**Product**
A small, low hand clamp. It screws to a jig and holds work down while the user drills, saws, glues or welds.

**Who needs it**
Joinery and metal shops that change parts all day. Screw clamps are too slow for them, and tall handles foul the tool.

**Use**
- One hand closes it. Arm and handle then lie level.
- It stays locked when the work pushes back or the jig shakes.
- Lifted, the arm opens at least 75° and stays up unaided, so the work lifts straight out.
- It must not mark the work.

**Loads**
- Holds 750 N at the nearest pressing position and 350 N at the furthest, without lasting set.
- 100 N on the grip sets at least 350 N at the nearest position.
- The handle survives 125 N at the end of its grip.

**Adjustment**
- Pressing point: from 22 mm or less to 45 mm or more ahead of the foot.
- Pressing height: from 3 mm above the mounting plane to 8 mm below it.

**Size and mass**
- Closed: at most 165 long, 42 wide and 65 mm high, at any setting.
- Foot: at most 42 × 42 mm.
- Mass: at most 140 g.

**Must fit**
- Existing jigs: four M5 screws, 27 mm apart along the clamp and 23 mm across.
- The M6 × 1 pressing screws that users already stock.

**Environment**
Indoor workshops with dust, chips, glue and cutting oil.

**Volume and making**
- 200,000 a year.
- We are a workholding maker with a press shop, toolroom, machining, welding and assembly. Regular suppliers do castings, forgings, fasteners, plastics, rubber, springs and plating.

---

**What the loads ask**

I rate the clamp at 770 N at the nearest position, to have a little in hand over 750 N. With the pressing screw 28.5 mm ahead of the arm's pivot, that is 770 × 28.5 = 22 N m. The same moment at 58 mm is 380 N, which covers the 350 N asked. One moment therefore sizes the whole linkage.

**Locking without friction**

An eccentric lever is the simplest lock, but it can't open the arm. With a heel of 11.8 mm, 75° of lift moves the heel's pin 2 × 11.8 × sin 37.5° = 14.4 mm. A 10 mm cam that still locks when oily (friction 0.1) rises only 1 mm per radian, or 3 mm in half a turn.

A toggle gives both the long travel and the lock. The handle could pivot on the base and push the arm through a link, but in its plain form it locks upright. An 82 mm handle on a pivot 21 mm up would stand about 103 mm high, against 65 allowed.

So the handle rides on the arm and on a link, and has no pivot on the base. The base pivots are 26 mm apart and 21 mm above the sole. The handle's two pivots are 16 mm apart, and the link is 12.5 mm long. Locked, the knee lies 0.5 mm below the line between its outer pivots. The work's push then drives the handle harder onto its stop, the rear ears of the base.

The toggle line passes 10.7 mm from the arm's pivot, so it carries 22 / 0.0107 = 2.05 kN. Added to the push of the work, this puts 2.5 kN on that pivot.

**A base for screws on both sides**

The screw pattern puts holes on both sides of the linkage. A single U has its floor between the ears, where there are no screws, and would need extra feet folded out. Two L-shaped halves put their feet where the holes are. Each half is the same front to back, so one stamping, turned round, makes both sides. The feet reach 1.5 mm past the ears at each end. Without that, the nearest pressing point would be 23 mm ahead of the foot, against 22 allowed.

They are 2 mm S355 strip in its cold-forming grade, bent to a 1 mm inside radius, with a gusset pressed into the bend. At 770 N the front screws hold 770 × 61.5 / 33.5 = 1.41 kN, taken about the rear edge. Each front foot, clamped flat by its screw, then bends at about 707 × 7.5 / 2 = 2.7 N m. Over 20 mm of 2 mm strip that is about 200 MPa.

**An arm that is also a slot**

A plain plate with a welded boss fixes the pressing point. A solid bar would need a milled slot and a milled heel, 200,000 times a year. I fold one strip round at the nose instead. Its walls leave a 6.6 mm slot for the M6 screw, then step together at 28° into a closed heel 4.05 mm thick.

The arm is 13 mm deep. Behind the step, 380 N at 58 mm gives 380 × 43.5 = 16.5 N m on two 2 × 13 mm walls, or about 147 MPa. The step itself is worse, because the walls change direction there. I estimate 315 MPa locally, and 350 as the knee passes centre, against a yield of 355. Its inside radii are therefore large, 8 and 4 mm.

**One stack, one rivet**

The handle is folded from the same strip, with its cheeks in the planes of the base ears. The heel fills the 4.05 mm gap, and so do two stacked link plates. Every pivot thus has the same 8.05 mm stack and takes the same rivet.

Pins with retaining rings need grooves and leave side play. A solid rivet swells along its whole length and would seize the turning parts. A semi-tubular rivet swells only at its hollow tail. Its knurled neck grips the near plate, and its tail fills and curls over the far one. The 4.9 mm shank turns in 5 mm holes in arm and links. It is solid at both shear planes: 2.5 kN / (2 × 18.9 mm²) = 66 MPa.

Rolling to a set force leaves a light drag, which is meant to hold the open arm up without a spring.

**Where the handle must miss things**

The cheeks are hollowed over the front ear and notched to miss the arm's step when open. The front edge of the handle's back meets the top of the arm and ends the opening at 86°. At the notch the cheeks are at least 8.2 mm deep. A pull of 125 N at the grip's end, 60 mm away, gives 7.5 N m and about 170 MPa. The neck inside the grip is worse: 27 mm from the end its section modulus is only about 14 mm³, so 3.4 N m gives about 240 MPa.

With the screw at the near end of the slot, its end meets the handle's back first. If the slot ended 25 mm ahead of the arm's pivot, the arm would stop at 74°, and sooner with the screw raised. So the slot ends at 28.5 mm. The rear corner of a fully raised screw is then 25.5 mm ahead of the handle's pivot and 25.6 mm above it, which is 36.1 mm away at 134.9°. The handle's back slopes at 27°, and its line passes 14.1 mm from the same pivot. The two meet when the handle has turned 134.9 + 27 − arcsin(14.1 / 36.1) = 138.9° on the arm. The linkage needs 136.9° to lift the arm 75°, and at 138.9° it has lifted it 76°. The grip starts just behind the spot where they meet.

**Pressing without marking**

The pressing screw is M6, 50 mm long under an 11 mm head that points down. A nitrile rubber tip is moulded over the head, with 3 mm of rubber beneath it. The rubber also gives the knee its way past centre, where the tip dips about 0.1 mm. A hard foot would pass that strain to the steel.

Two nuts squeeze the arm between saddle washers, whose lips keep the slot's walls from spreading. Slackening one nut frees the reach.

**Making it at 200,000 a year**

- Base, arm, handle, links and washers are stamped. Bends need an inside radius, and holes must stay clear of them.
- Rivets and screw are cold headed, and the screw's thread is rolled.
- The grip is soft PVC, moulded on the plated handle. A paddle 13.6 mm wide behind an 11 mm neck keeps it on.
- Steel parts are zinc plated before riveting.
- The only catalogue parts are two ISO 4032 M6 nuts.

**Order of assembly**

1. Mould the grip on the handle and the tip on the screw.
2. Grease the rivets. Rivet the links into the handle, then the arm's heel.
3. Stand the base halves on a flat fixture, one each side, and set the last two rivets.
4. Run a nut and washer onto the screw, pass it up through the slot, and add the other washer and nut.
5. Try the snap over centre on a gauge block.

**Check against the brief**

- Holding 750 N near and 350 N far: not shown yet. The arm's step is close to its yield of 355 MPa, at an estimated 315 under full rating and 350 as the knee passes centre, and is to be tested. Its stress and fatigue must first be worked out, and the arm deepened if they fail.
- 100 N on the grip for 350 N: to be tested. I expect about 70 N for 400 N at 56 mm with greased pivots. Dry ones need over twice that. The nearest position takes less.
- 125 N at the grip's end: met, about 240 MPa in the neck against a yield of 355.
- Lying level: met as drawn, with the arm at 0° and the handle swept to a level grip.
- Staying locked: 0.5 mm past centre at nominal size. What the tolerances of holes and stop leave of it is to be worked out; shaking is to be tested.
- Opening 75°: met at 86° with the screw well out. At the nearest setting the screw's end stops the arm at 77°, or at 76° with the screw fully raised. One degree is little beside the play in the pivots, so the first clamps are to be measured there. If they fall short, the screw must lose up to 2 mm, which still reaches 8 mm down.
- Staying up: to be tested, as it rests on rivet drag.
- Pressing point: met, about 21.5 to 51 mm ahead of the foot, for 22 to 45 asked.
- Pressing height: met, 4 mm above to 10 mm below, for 3 and 8 asked. Thicker work needs a riser under the clamp.
- Size: met. It is at most 147.5 mm long with the tip fully out, 36.5 wide, and 59 high with the screw raised, against 165, 42 and 65. The foot is 40 × 36.5 mm, against 42 × 42.
- Mass: about 133 g at nominal strip thickness, against 140. The strip's upper tolerance must be set to keep it below that.
- Jig holes and M6 screws: met, with 6 mm holes at 27 × 23 mm, a 6.6 mm slot and M6 × 1 nuts.
- Not marking the work, and life in oil and dust: to be tested.

Two compromises remain. Pivot play may let the unloaded tip move about 2 mm at long reach. I offset the holes in arm and links by 0.05 mm, so that the arm is level under load. Worn rivets can't be replaced, so a slack clamp is scrapped.

design.py (build123d, millimetres) builds the pieces and their assembly, and ends with product, the parts list, where each made piece names the folder of its shop programs. Its other words: bodies: what moves as one, the first standing still; joins: how the copies of a body hold; joints: a tree, each at 0 in the pose drawn; after: joints that move first; holds_by: the pair that keeps a setting, or hand, or load; stops: copies that meet at the end of a range; loops: pins that close a linkage; order: each copy with the way it comes from, and how far; show: about six seconds of the product at work; stands: false if it is held, hung or bolted down; mounted: what a wall, door or bench holds; set: formed after fitting; comes_out: pulls right out; yearly: how many are made in a year; spec: the ratings, loads, sizes and flows of such a product.

FILE: design.py
"""Horizontal hold-down toggle clamp, 770 N holding capacity, drawn locked."""
from math import acos, copysign, cos, degrees, dist, pi, radians, sin, tan

from build123d import *


LENGTH, HEIGHT = 145, 55
T, BEND_R = 2, 1  # strip of base, bar, handle and links
STRIP = "structural steel S355"  # cold-forming grade S355MC, which bends at half its thickness
SEAM = 0.05  # room for the zinc in a stack that the rivets close
GAP = 2 * T + SEAM  # between the base halves, and between the handle's cheeks
STACK = GAP + 2 * T
TRIM = 0.1  # trimmed edges of base and handle stand so far proud, and the stop allows for both
BIG = 40  # past any outline that trims a form

# Pivots (x, z): A bar on base, B handle on bar, C links on handle, D links on base
PIVOT_Z, PIVOT_SPAN, HEEL = 21, 26, 11.8
KNEE = (14.4, -7.1)  # C from B; locked, it lies 0.5 past the line BD
A, D = (-PIVOT_SPAN / 2, PIVOT_Z), (PIVOT_SPAN / 2, PIVOT_Z)
B = (A[0], PIVOT_Z + HEEL)
C = (B[0] + KNEE[0], B[1] + KNEE[1])
EAR_R, EYE_R = 5.5, 5.2  # round the pivots: base and bar; handle and links
PIVOT_D, PIVOT_PLAY = 5, 0.1  # bar and links alone have play; the rivets are fast in base and handle
TAKE_UP = PIVOT_PLAY / 2  # the holes of bar and links are set off against the load, so that the bar is level when it clamps
OPEN, LIFT, SWING = 156.6, 85.7, 63  # turns: the handle's on the bar, the bar's and the links' on the base
DIP = 0.12  # at dead centre the bar turns about so far below its locked place
SLACK = 180  # the lock nut's turn that frees the spindle

# Ratings in newtons: holding capacity at the shortest reach, clamping force, a hand's full force on the grip
HOLDING, CLAMPING, HAND = 770, 400, 150

# Base half
BASE_L, BASE_W, FOOT_R = 40, 36.5, 2.5  # the foot reaches past the ears, towards the nearest pressing point
MOUNT_D, MOUNT_X, MOUNT_Y = 6, 27, 23  # clearance holes for four M5 screws
SCALLOP_R, SCALLOP_Z = 7.5, 22.5
GUSSET_LEG, GUSSET_R, GUSSET_FLANK = 3.5, 2.5, 55

# Bar, from B
BAR_L, BAR_H, SLOT = 63, 13, 6.6  # the slot has the width of an M6 clearance hole
NOSE_X = -BAR_L + T + SLOT / 2
JOGGLE_X, JOGGLE_ANGLE, JOGGLE_R = -22, 28, (8, 4)  # inside radii at heel and slot; gentle, as the bar's stress is greatest here
JOGGLE_L = (SLOT - SEAM) / 2 / tan(radians(JOGGLE_ANGLE))
THROAT_X, THROAT_R = -14.5, 6

# Handle, from B
BACK, BACK_SLOPE = (23.2, 4), 27  # the back's front edge stops the opening on the bar
HOLLOW, HOLLOW_R = (1.5, -11.8), 6.2  # clears the front ear
STOP_R, STOP_ANGLE = 7.5, 80  # lands on the rear ear
NOTCH_DEPTH, NOTCH_R = 4.4, 5  # keeps the open cheeks off the bar's joggle; well rounded, as it lies on the tension side
CHANNEL_L, SWEEP_R = 20.8, 36  # the back runs straight, then sweeps level
FLARE = [(0, BEND_R), (5, 1.4), (10, 2.2), (16, 2.5), (24, 2.8), (32, 4.6), (42, 8)]  # length on from there, inside radius
LEGS, SPOON_X, SPOON_R = [(49, -13.6), (62, -13.6), (74, -12.9)], 73.5, 6.8  # the tang's lower edge and round end

# Grip, from B: x, width, underside, top, fullness of the section
GRIP_END = LENGTH - BAR_L
MOUTH, MOUTH_SLANT = (37.3, -6.9), 15  # behind the spot where a raised spindle meets the open handle
BEAD = [(0.3, 0.99), (0.6, 0.95), (0.8, 0.88)]  # the mouth's round rim: how far ahead, share of its size
GRIP = [(33, 11.2, -11.2, -0.8, 3.8), (40, 11.8, -13.2, -3.1, 3.8), (46, 14.2, -14.7, -6, 3.8), (51, 15.6, -15.3, -7.2, 3.8),
        (57, 15.4, -15.3, -7.8, 3.8), (63, 15, -15.3, -7.8, 3.8), (68, 16.8, -15.1, -7.8, 3.6), (72.5, 17.8, -14.9, -7.8, 3.4),
        (77, 15.8, -14.7, -7.8, 3.4), (80, 11, -14.1, -8.1, 3.2), (81.5, 6, -13.1, -8.9, 2.6), (GRIP_END, 2.2, -11.8, -10.2, 2)]
# Its underside follows the channel, a little thinner than its top, so that the melt presses the tang onto the mould's pins
GROOVE = [(32, 1.8, -24, -4.2, 3), (41, 2, -24, -8.8, 3), (48, 4, -22, -11.2, 2.5), (56, 5.6, -21, -12.6, 2.5),
          (64, 6, -21, -12.6, 2.5), (72, 8, -21, -12.6, 2.5), (77, 7, -21, -13.2, 2.5), (80, 4, -21, -15, 2)]
PIN_D, PIN_X, PIN_TOP = 2, (58, 73), -10.5  # the pins leave two holes in the groove

# Rivet: semi-tubular, its neck knurled into the near plate, its tail swelled into the far one
RIVET_D, NECK_D, NECK_LEAD = PIVOT_D - PIVOT_PLAY, PIVOT_D + 0.08, 0.3
HEAD_D, HEAD_H, HEAD_CHAMFER = 8, 1.8, 1.2
ROLL_D, ROLL_H, BORE_D = 7.2, 1, 3.7
ROLL_WALL, BORE_DEPTH, BORE_CONE = 0.5, 1.4, 0.6  # the wall thins as it is rolled out

# Spindle, tip, saddle washers and nuts
THREAD, PITCH, SHANK_L, POINT = 6, 1, 50, 0.6  # ISO metric M6 x 1, 50 long under the head
SPINDLE_X, INNER_X = -56, -28.5  # from B: as set, and at the heel's end of the slot
LOWER, RAISE = 10, 4  # how far the spindle can be screwed down and up from there
BUTTON_D, BUTTON_H, BUTTON_R = 11, 2, 0.8  # a wide head with a round edge spreads the load on the rubber
HEXAGON_AF, HEXAGON_H = 8, 4  # keys the tip, by which the spindle is held
SPINDLE_L = BUTTON_H + SHANK_L
TIP_D, TIP_FACE_D, TIP_H, TIP_CROWN, TIP_R = 15, 12.8, 13.5, 1, 0.8
TIP_PAD = HEIGHT - SPINDLE_L  # the rubber under the head
THREAD_END = TIP_H + TIP_CROWN - TIP_PAD  # plain inside the tip
SEAL_D, SEAL_H = 8, 2.2  # a recess round the shank, where the mould closes below the thread
WASHER_T, WASHER_D, WASHER_HOLE = 1.5, 13.6, 6.4
LIP_W, LIP_L, LIP_R, LIP_CORNER = 8.5, 2.4, 0.75, 1.5
LIP_ANGLE = 100  # past square, so that the lips' ends close on the bar while their bends clear its edges
SADDLE = SLOT + 2 * T - 0.2  # flat width between the lips' bends
NUT_AF, NUT_H, NUT_CHAMFER = 10, 5.2, 0.6  # ISO 4032 M6

ON_FLOOR, HANGING = (Align.CENTER, Align.CENTER, Align.MIN), (Align.CENTER, Align.MAX)


def polar(origin, length, angle):
    return origin[0] + length * cos(radians(angle)), origin[1] + length * sin(radians(angle))


def belt(*wheels):
    """The face inside a line that runs anticlockwise round circles (x, y, r); r < 0 is a hollow, r = 0 a corner."""
    runs = []
    for (*p, r), (*q, s) in zip(wheels, wheels[1:] + wheels[:1]):
        p, q = Vector(*p), Vector(*q)
        out = (q - p).normalized().rotate(Axis.Z, -degrees(acos((r - s) / (q - p).length)))
        runs.append((p + out * r, q + out * s))
    with BuildSketch() as face:
        with BuildLine():
            for (a, b), (c, _) in zip(runs, runs[1:] + runs[:1]):
                Line(a, b)
                if c != b:
                    TangentArc(b, c, tangent=b - a)
        make_face()
    return face.sketch


def base_form(wall):
    """The room in the angle of a base half, up to its inner face (wall = 0) or its outer face (wall = T)."""
    y, z, r = wall - STACK / 2, T - wall, BEND_R + wall
    crest = GUSSET_LEG * sin(pi / 4) - GUSSET_R
    flank = T / tan(radians(GUSSET_FLANK)) + (GUSSET_R - wall) / sin(radians(GUSSET_FLANK))
    with BuildPart() as form:
        with BuildSketch(Plane.YZ):
            add(belt((y - r, z + r, r), (y, BIG, 0), (-BIG, BIG, 0), (-BIG, z, 0)))
        extrude(amount=BIG, both=True)
        with BuildSketch(Plane((0, -STACK / 2, T), x_dir=(1, 0, 0), z_dir=(0, -1, -1))):  # gusset across the bend
            add(belt((0, crest, GUSSET_R - wall), (-flank, crest - T, 0), (flank, crest - T, 0)))
        extrude(amount=2 * GUSSET_LEG, both=True, mode=Mode.SUBTRACT)
        fillet([e for e in form.edges(Select.NEW) if e.geom_type != GeomType.LINE or abs((e % 0).X) > 0.1], r)  # its blend
    return form.part


def base_side():
    with BuildSketch() as side:
        add(belt((-BASE_L / 2, 2 * T, 0), (-BASE_L / 2, 0, 0), (BASE_L / 2, 0, 0), (BASE_L / 2, 2 * T, 0),
                 (*D, EAR_R), (0, SCALLOP_Z, -SCALLOP_R), (*A, EAR_R)))
        with Locations(A, D):
            Circle(PIVOT_D / 2, mode=Mode.SUBTRACT)
    return side.sketch


def base_plan():
    with BuildSketch() as plan:
        RectangleRounded(BASE_L, BASE_W, FOOT_R)
        with GridLocations(MOUNT_X, MOUNT_Y, 2, 2):
            Circle(MOUNT_D / 2, mode=Mode.SUBTRACT)
    return plan.sketch


def make_base_half():
    with BuildPart() as base:
        add(base_form(T))
        add(base_form(0), mode=Mode.SUBTRACT)
        with BuildSketch(Plane.XZ):
            add(base_side())
        extrude(amount=BIG, mode=Mode.INTERSECT)
        extrude(base_plan(), amount=BIG, mode=Mode.INTERSECT)
    return base.part


def bar_side(length=BAR_L):
    low = EAR_R - BAR_H
    with BuildSketch() as side:
        add(belt((-length, EAR_R, 0), (-length, low, 0), (THROAT_X, low - THROAT_R, -THROAT_R), (0, -HEEL, EAR_R), (0, 0, EAR_R)))
        with Locations((TAKE_UP, 0), (-TAKE_UP, -HEEL)):
            Circle(PIVOT_D / 2, mode=Mode.SUBTRACT)
    return side.sketch


def make_bar():
    wide, narrow = (SLOT + T) / 2, (SEAM + T) / 2
    with BuildPart() as bar:
        with BuildSketch():  # one strip, folded round at the nose and stepped together into the heel
            with BuildLine():
                FilletPolyline((BIG, narrow), (JOGGLE_X, narrow), (JOGGLE_X - JOGGLE_L, wide), (NOSE_X, wide), radius=[r + T / 2 for r in JOGGLE_R])
                mirror(about=Plane.XZ)
                CenterArc((NOSE_X, 0), wide, 90, 180)
            trace(line_width=T)
        extrude(amount=BIG, both=True)
        with BuildSketch(Plane.XZ):
            add(bar_side(BAR_L + T))
        extrude(amount=BIG, both=True, mode=Mode.INTERSECT)
    return bar.part


def handle_form(wall):
    """What the handle is pressed round, up to its inner face (wall = 0) or its outer face (wall = T)."""
    centre = polar(polar(BACK, CHANNEL_L, -BACK_SLOPE), SWEEP_R, 90 - BACK_SLOPE)
    sweep_l = SWEEP_R * radians(BACK_SLOPE)
    with BuildPart() as form:
        sections = []
        for along, r in FLARE:
            slope = BACK_SLOPE * max(1 - along / sweep_l, 0)
            x, z = polar(centre, SWEEP_R + T - wall, -90 - slope)
            across = Plane((x + max(along - sweep_l, 0), 0, z), x_dir=(0, 1, 0), z_dir=Vector(1, 0, 0).rotate(Axis.Y, slope))
            with BuildSketch(across) as section:
                RectangleRounded(GAP + 2 * (r - BEND_R + wall), BIG + 2 * wall, r + wall, align=HANGING)
            sections.append(section.sketch)
        loft()
        extrude(sections[0], amount=-CHANNEL_L - BIG)
    return form.part


def handle_side():
    stop = polar((PIVOT_SPAN, -HEEL), EAR_R + 2 * TRIM - STOP_R, STOP_ANGLE)
    above, notch = polar(BACK, T, 90 - BACK_SLOPE), polar(BACK, -NOTCH_DEPTH, 90 - BACK_SLOPE)
    with BuildSketch() as side:
        add(belt((0, 0, EYE_R), (*HOLLOW, -HOLLOW_R), (*KNEE, EYE_R), (*stop, -STOP_R), *[(*corner, 0) for corner in LEGS],
                 (GRIP_END, LEGS[-1][1], 0), (GRIP_END, above[1], 0), (*above, 0), (*notch, 0)))
        fillet(side.vertices().sort_by_distance(notch)[0], NOTCH_R)
        with Locations((0, 0), KNEE):
            Circle(PIVOT_D / 2, mode=Mode.SUBTRACT)
    return side.sketch


def handle_plan():
    with BuildSketch() as plan:
        with Locations((SPOON_X, 0)):
            Rectangle(SPOON_X + BIG, 2 * SPOON_R, align=(Align.MAX, Align.CENTER))
            Circle(SPOON_R)
    return plan.sketch


def make_handle():
    with BuildPart() as handle:
        add(handle_form(T))
        add(handle_form(0), mode=Mode.SUBTRACT)
        with BuildSketch(Plane.XZ):
            add(handle_side())
        extrude(amount=BIG, both=True, mode=Mode.INTERSECT)
        extrude(handle_plan(), amount=BIG, both=True, mode=Mode.INTERSECT)
    return handle.part


def mouth_plane():
    return Plane((MOUTH[0], 0, MOUTH[1]), z_dir=Vector(1, 0, 0).rotate(Axis.Y, MOUTH_SLANT))


def oval_loft(rows):
    turns = [(k + 0.5) * pi / 8 for k in range(16)]
    with BuildPart() as form:
        for x, width, low, top, full in rows:
            oval = [[copysign(abs(v) ** (2 / full), v) for v in (sin(a), -cos(a))] for a in turns]
            with BuildSketch(Plane.YZ.offset(x)):
                with BuildLine():
                    Spline([(u * width / 2, (top + low) / 2 + v * (top - low) / 2) for u, v in oval], periodic=True)
                make_face()
        loft()
    return form.part


def grip_form():
    with BuildPart() as form:
        add(oval_loft(GRIP))
        split(bisect_by=mouth_plane())
        mouth = form.faces().sort_by(Axis.X)[0]
        loft([mouth, *[Pos(mouth.normal_at() * ahead) * mouth.scale(share, about=mouth.center()) for ahead, share in BEAD]])
    return form.part


def grip_hollow():
    with BuildPart() as hollow:
        add(oval_loft(GROOVE))
        with Locations(*[(x, 0, PIN_TOP) for x in PIN_X]):
            Cylinder(PIN_D / 2, 2 * T, align=(Align.CENTER, *HANGING))
    return hollow.part


def make_grip():
    with BuildPart() as grip:
        add(grip_form())
        add(grip_hollow(), mode=Mode.SUBTRACT)
        add(make_handle(), mode=Mode.SUBTRACT)
    return grip.part


def link_outline():
    with BuildSketch() as outline:  # two like plates fill the gap
        SlotCenterToCenter(dist(C, D), 2 * EYE_R)
        with GridLocations(dist(C, D) + 2 * TAKE_UP, 0, 2, 1):
            Circle(PIVOT_D / 2, mode=Mode.SUBTRACT)
    return outline.sketch


def make_link():
    with BuildPart() as link:
        extrude(link_outline(), amount=T)
    return link.part


def make_rivet():
    """As set: the tail's wall is curled outward until its rim bears on the plate."""
    head, neck, shank, hole, bore, roll = (d / 2 for d in (HEAD_D, NECK_D, RIVET_D, PIVOT_D, BORE_D, ROLL_D))
    floor, curl = BORE_DEPTH - STACK, (roll - bore) / 2 - ROLL_H - STACK
    with BuildPart() as rivet:
        with BuildSketch(Plane.XZ):
            with BuildLine():
                Polyline((hole, curl), (hole, floor), (shank, T - STACK), (shank, -T), (neck, NECK_LEAD - T), (neck, 0), (head, 0), (head, HEAD_H - HEAD_CHAMFER),
                         (head - HEAD_CHAMFER, HEAD_H), (0, HEAD_H), (0, floor + BORE_CONE), (bore, floor), (bore, curl))
                TangentArc((bore, curl), (roll, curl), tangent=(0, -1))
                Polyline((roll, curl), (roll, -STACK), (roll - ROLL_WALL, -STACK), (roll - ROLL_WALL, curl))
                TangentArc((roll - ROLL_WALL, curl), (hole, curl), tangent=(0, -1))
            make_face()
        revolve(axis=Axis.Z)
    return rivet.part


def make_spindle():
    with BuildPart() as spindle:
        Cylinder(BUTTON_D / 2, BUTTON_H, align=ON_FLOOR)
        fillet(spindle.edges().filter_by(GeomType.CIRCLE), BUTTON_R)
        with BuildSketch(Plane.XY.offset(BUTTON_H)):
            RegularPolygon(HEXAGON_AF / 2, 6, major_radius=False)
        extrude(amount=HEXAGON_H)
        Cylinder(THREAD / 2, SPINDLE_L, align=ON_FLOOR)
        chamfer(spindle.edges().sort_by(Axis.Z)[-1], POINT)
    return spindle.part


def tip_form():
    seal = THREAD_END - SEAL_H
    with BuildPart() as form:
        with BuildSketch(Plane.XZ) as half:
            Polygon((0, -TIP_PAD), (TIP_FACE_D / 2, -TIP_PAD), (TIP_D / 2, TIP_H - TIP_PAD), (SEAL_D / 2, THREAD_END), (SEAL_D / 2, seal), (0, seal), align=None)
            fillet(half.vertices().group_by(Axis.Y)[0].sort_by(Axis.X)[-1], TIP_R)
        revolve(axis=Axis.Z)
    return form.part


def make_tip():
    with BuildPart() as tip:
        add(tip_form())
        add(make_spindle(), mode=Mode.SUBTRACT)
    return tip.part


def washer_plan():
    with BuildSketch() as plan:
        Circle(WASHER_D / 2)
        Rectangle(WASHER_D, SADDLE, mode=Mode.INTERSECT)
        Circle(WASHER_HOLE / 2, mode=Mode.SUBTRACT)
    return plan.sketch


def make_saddle_washer():
    with BuildPart() as washer:
        with BuildSketch(Plane.YZ):  # the lips, which keep the bar's walls from spreading
            with BuildLine():
                flat = Line((0, WASHER_T / 2), (SADDLE / 2, WASHER_T / 2))
                bend = JernArc(flat @ 1, flat % 1, LIP_R + WASHER_T / 2, -LIP_ANGLE)
                PolarLine(bend @ 1, LIP_L, -LIP_ANGLE)
            trace(line_width=WASHER_T)
            mirror(about=Plane.YZ)
        extrude(amount=LIP_W / 2, both=True)
        fillet([e for end in washer.faces().sort_by(Axis.Z)[:2] for e in end.edges().sort_by(SortBy.LENGTH)[:2]], LIP_CORNER)
        extrude(washer_plan(), amount=WASHER_T)
        Hole(WASHER_HOLE / 2)
    return washer.part


def make_nut():
    with BuildPart() as nut:
        Cylinder(NUT_AF / 2 / cos(pi / 6), NUT_H, align=ON_FLOOR)
        chamfer(nut.edges().filter_by(GeomType.CIRCLE), NUT_CHAMFER)
        with BuildSketch():
            RegularPolygon(NUT_AF / 2, 6, major_radius=False)
            Circle(THREAD / 2, mode=Mode.SUBTRACT)
        extrude(amount=NUT_H, mode=Mode.INTERSECT)
    return nut.part


def at(pivot, y=0):
    return [pivot[0], y, pivot[1]]


def on_spindle(z):
    return [B[0] + SPINDLE_X, 0, z]


BAR_TOP = B[1] + EAR_R
BAR_BOTTOM = BAR_TOP - BAR_H

if __name__ == "__main__":
    base, link, rivet, washer, nut = make_base_half(), make_link(), make_rivet(), make_saddle_washer(), make_nut()
    link_middle, link_lean = ((C[0] + D[0]) / 2, (C[1] + D[1]) / 2), -degrees(acos((D[0] - C[0]) / dist(C, D)))
    assembly = Compound(children=[
        *[Location((0, 0, 0), (0, 0, turn)) * base for turn in (0, 180)],  # Base half
        Location(at(B)) * make_bar(),  # Bar-1
        Location(at(B)) * make_handle(),  # Handle-1
        Location(at(B)) * make_grip(),  # Grip-1
        *[Location(at(link_middle, y), (90, 0, link_lean)) * link for y in (-SEAM / 2, GAP / 2)],  # Link
        *[Location(at(pivot, -STACK / 2), (90, 0, 0)) * rivet for pivot in (A, B, C, D)],  # Rivet
        Location(on_spindle(TIP_PAD)) * make_spindle(),  # Spindle-1
        Location(on_spindle(TIP_PAD)) * make_tip(),  # Tip-1
        Location(on_spindle(BAR_BOTTOM), (180, 0, 0)) * washer,  # Saddle washer-1
        Location(on_spindle(BAR_TOP)) * washer,  # Saddle washer-2
        Location(on_spindle(BAR_BOTTOM - WASHER_T - NUT_H)) * nut,  # Nut-1
        Location(on_spindle(BAR_TOP + WASHER_T)) * nut,  # Nut-2
    ])

X, Y, Z = [1, 0, 0], [0, 1, 0], [0, 0, 1]
NEAR, DOWN = [0, -1, 0], [0, 0, -1]
TURNS = 360 / PITCH  # degrees a millimetre on the spindle
STAMPED = {"material": STRIP, "finish": "zinc steel"}
HEADED = {"material": "cold-heading steel C10C", "finish": "zinc steel"}
product = {
    "name": "Horizontal toggle clamp",
    "yearly": 200000,
    "pieces": {
        "Base half": {"folder": "base_half", **STAMPED},
        "Bar": {"folder": "bar", **STAMPED},
        "Handle": {"folder": "handle", **STAMPED},
        "Link": {"folder": "link", **STAMPED},
        "Saddle washer": {"folder": "saddle_washer", "material": "steel DC01", "finish": "zinc steel"},
        "Rivet": {"folder": "rivet", **HEADED, "set": True},
        "Spindle": {"folder": "spindle", **HEADED,
                    "threads": [{"male": True, "d": THREAD, "pitch": PITCH, "from": [0, 0, SPINDLE_L], "to": [0, 0, THREAD_END]}]},
        "Tip": {"folder": "tip", "material": "rubber NBR", "finish": "black rubber"},  # 85 Shore A, bonded to the primed head
        "Grip": {"folder": "grip", "material": "PVC", "finish": "#c81e32 plastic"},  # soft, plasticised PVC
        "Nut": {"bought": "ISO4032 M6", "finish": "zinc steel"},
    },
    "bodies": {
        "frame": ["Base half-1", "Base half-2", "Rivet-1", "Rivet-4"],
        "bar": ["Bar-1"],
        "handle": ["Handle-1", "Grip-1", "Rivet-2", "Rivet-3"],
        "links": ["Link-1", "Link-2"],
        "saddle": ["Saddle washer-1", "Saddle washer-2"],  # two loose washers that the spindle takes along
        "setting nut": ["Nut-1"],
        "spindle": ["Spindle-1", "Tip-1"],
        "lock nut": ["Nut-2"],
    },
    "joins": [
        # The rivets go in greased (lithium grease), and their tails are rolled to a set force: the curl takes up the strip's tolerance,
        # and leaves the plates a light drag that keeps the open bar up
        ["Rivet-1", "Base half-1", "press"], ["Rivet-4", "Base half-1", "press"],
        ["Rivet-1", "Base half-2", "stake"], ["Rivet-4", "Base half-2", "stake"],
        ["Rivet-2", "Handle-1", "press"], ["Rivet-3", "Handle-1", "press"],
        ["Rivet-2", "Handle-1", "stake"], ["Rivet-3", "Handle-1", "stake"],
        ["Grip-1", "Handle-1", "overmould"], ["Tip-1", "Spindle-1", "overmould"],
    ],
    "joints": [
        # Lift and links only follow the handle. With the spindle in the slot's inner half, its end stops the handle early: at the heel the bar opens 77 degrees, or 76 with the spindle fully raised
        {"name": "lift", "type": "hinge", "on": "frame", "moves": "bar", "at": at(A), "axis": Y, "range": [-DIP, LIFT]},
        {"name": "handle", "type": "hinge", "on": "bar", "moves": "handle", "at": at(B), "axis": NEAR, "range": [0, OPEN], "holds_by": ["Bar-1", "Base half-1"]},
        {"name": "links", "type": "hinge", "on": "frame", "moves": "links", "at": at(D), "axis": Y, "range": [0, SWING]},
        # Reach, setting nut and height are freed by either nut, and all kept by the two nuts squeezing the bar between the washers
        {"name": "reach", "type": "slide", "on": "bar", "moves": "saddle", "at": on_spindle(BAR_TOP), "axis": X, "range": [NOSE_X - (SLOT - THREAD) / 2 - SPINDLE_X, INNER_X - SPINDLE_X],
         "after": {"lock nut": SLACK}, "holds_by": ["Saddle washer-2", "Bar-1"]},
        {"name": "setting nut", "type": "hinge", "on": "saddle", "moves": "setting nut", "at": on_spindle(BAR_BOTTOM), "axis": Z, "after": {"lock nut": SLACK}},
        {"name": "height", "type": "screw", "on": "setting nut", "moves": "spindle", "at": on_spindle(BAR_BOTTOM), "axis": Z, "pitch": PITCH,
         "range": [-LOWER * TURNS, RAISE * TURNS], "after": {"handle": OPEN / 3, "lock nut": LOWER * TURNS}, "holds_by": ["Nut-2", "Saddle washer-2"]},
        {"name": "lock nut", "type": "screw", "on": "spindle", "moves": "lock nut", "at": on_spindle(BAR_TOP), "axis": Z, "pitch": PITCH,
         "range": [0, (HEIGHT - BAR_TOP - WASHER_T) * TURNS], "comes_out": True},
    ],
    "loops": [{"between": ["links", "handle"], "at": at(C), "axis": Y}],
    "stops": [
        {"joint": "handle", "at": 0, "between": ["Handle-1", "Base half-1"]},  # the far cheek lands on the other half likewise
        {"joint": "handle", "at": OPEN, "between": ["Handle-1", "Bar-1"]},
    ],
    "order": [
        {"put": ["Handle-1"]},
        {"put": ["Grip-1"], "from": X, "travel": 60},
        {"put": ["Link-1"], "from": DOWN, "travel": 30},
        {"put": ["Link-2"], "from": DOWN, "travel": 30},
        {"put": ["Rivet-3"], "from": NEAR, "travel": 20},
        {"put": ["Bar-1"], "from": [-1, 0, 0], "travel": 30},
        {"put": ["Rivet-2"], "from": NEAR, "travel": 20},
        {"put": ["Base half-1"], "from": NEAR, "travel": 20},
        {"put": ["Base half-2"], "from": Y, "travel": 20},
        {"put": ["Rivet-1", "Rivet-4"], "from": NEAR, "travel": 20},
        {"group": "spindle", "steps": [
            {"put": ["Spindle-1"]},
            {"put": ["Tip-1"], "from": DOWN, "travel": 20},
            {"put": ["Nut-1"], "from": Z, "travel": 45},
            {"put": ["Saddle washer-1"], "from": Z, "travel": 45}]},
        {"put": ["@spindle"], "from": DOWN, "travel": 45},
        {"put": ["Saddle washer-2"], "from": Z, "travel": 30},
        {"put": ["Nut-2"], "from": Z, "travel": 30},
    ],
    "show": [
        {"move": {"handle": OPEN}, "seconds": 1.2}, {"move": {"handle": 0}, "seconds": 1.2},
        {"move": {"lock nut": SLACK}, "seconds": 0.4}, {"move": {"reach": 25}, "seconds": 0.8}, {"move": {"lock nut": 0}, "seconds": 0.4},
        {"move": {"handle": 115}, "seconds": 1}, {"move": {"handle": 0}, "seconds": 1},
    ],
    "stands": False,
    "mounted": ["Base half-1", "Base half-2"],
    "spec": {
        "size": [LENGTH, BASE_W, HEIGHT],
        "grams": 133,
        "mates": [["Base half-1", f"holes {MOUNT_X}"], ["Base half-2", f"holes {MOUNT_X}"], ["Spindle-1", "M6"]],
        "work": [{"drive": "handle", "by": "hand", "out": "lift", "travel": LIFT, "newtons": CLAMPING * -SPINDLE_X}],
        # The holding load is rated with the spindle set at the heel, where tip and bar both bear it; the clamping force has the same moment at the drawn reach
        "loads": [{"on": "Tip-1", "newtons": HOLDING, "way": Z, "at": [B[0] + INNER_X, 0, 0]},
                  {"on": "Bar-1", "newtons": HOLDING, "way": Z, "at": [B[0] + INNER_X, 0, BAR_BOTTOM]},
                  {"on": "Tip-1", "newtons": CLAMPING, "way": Z}, {"joint": "handle", "newtons": HAND}],
    },
}
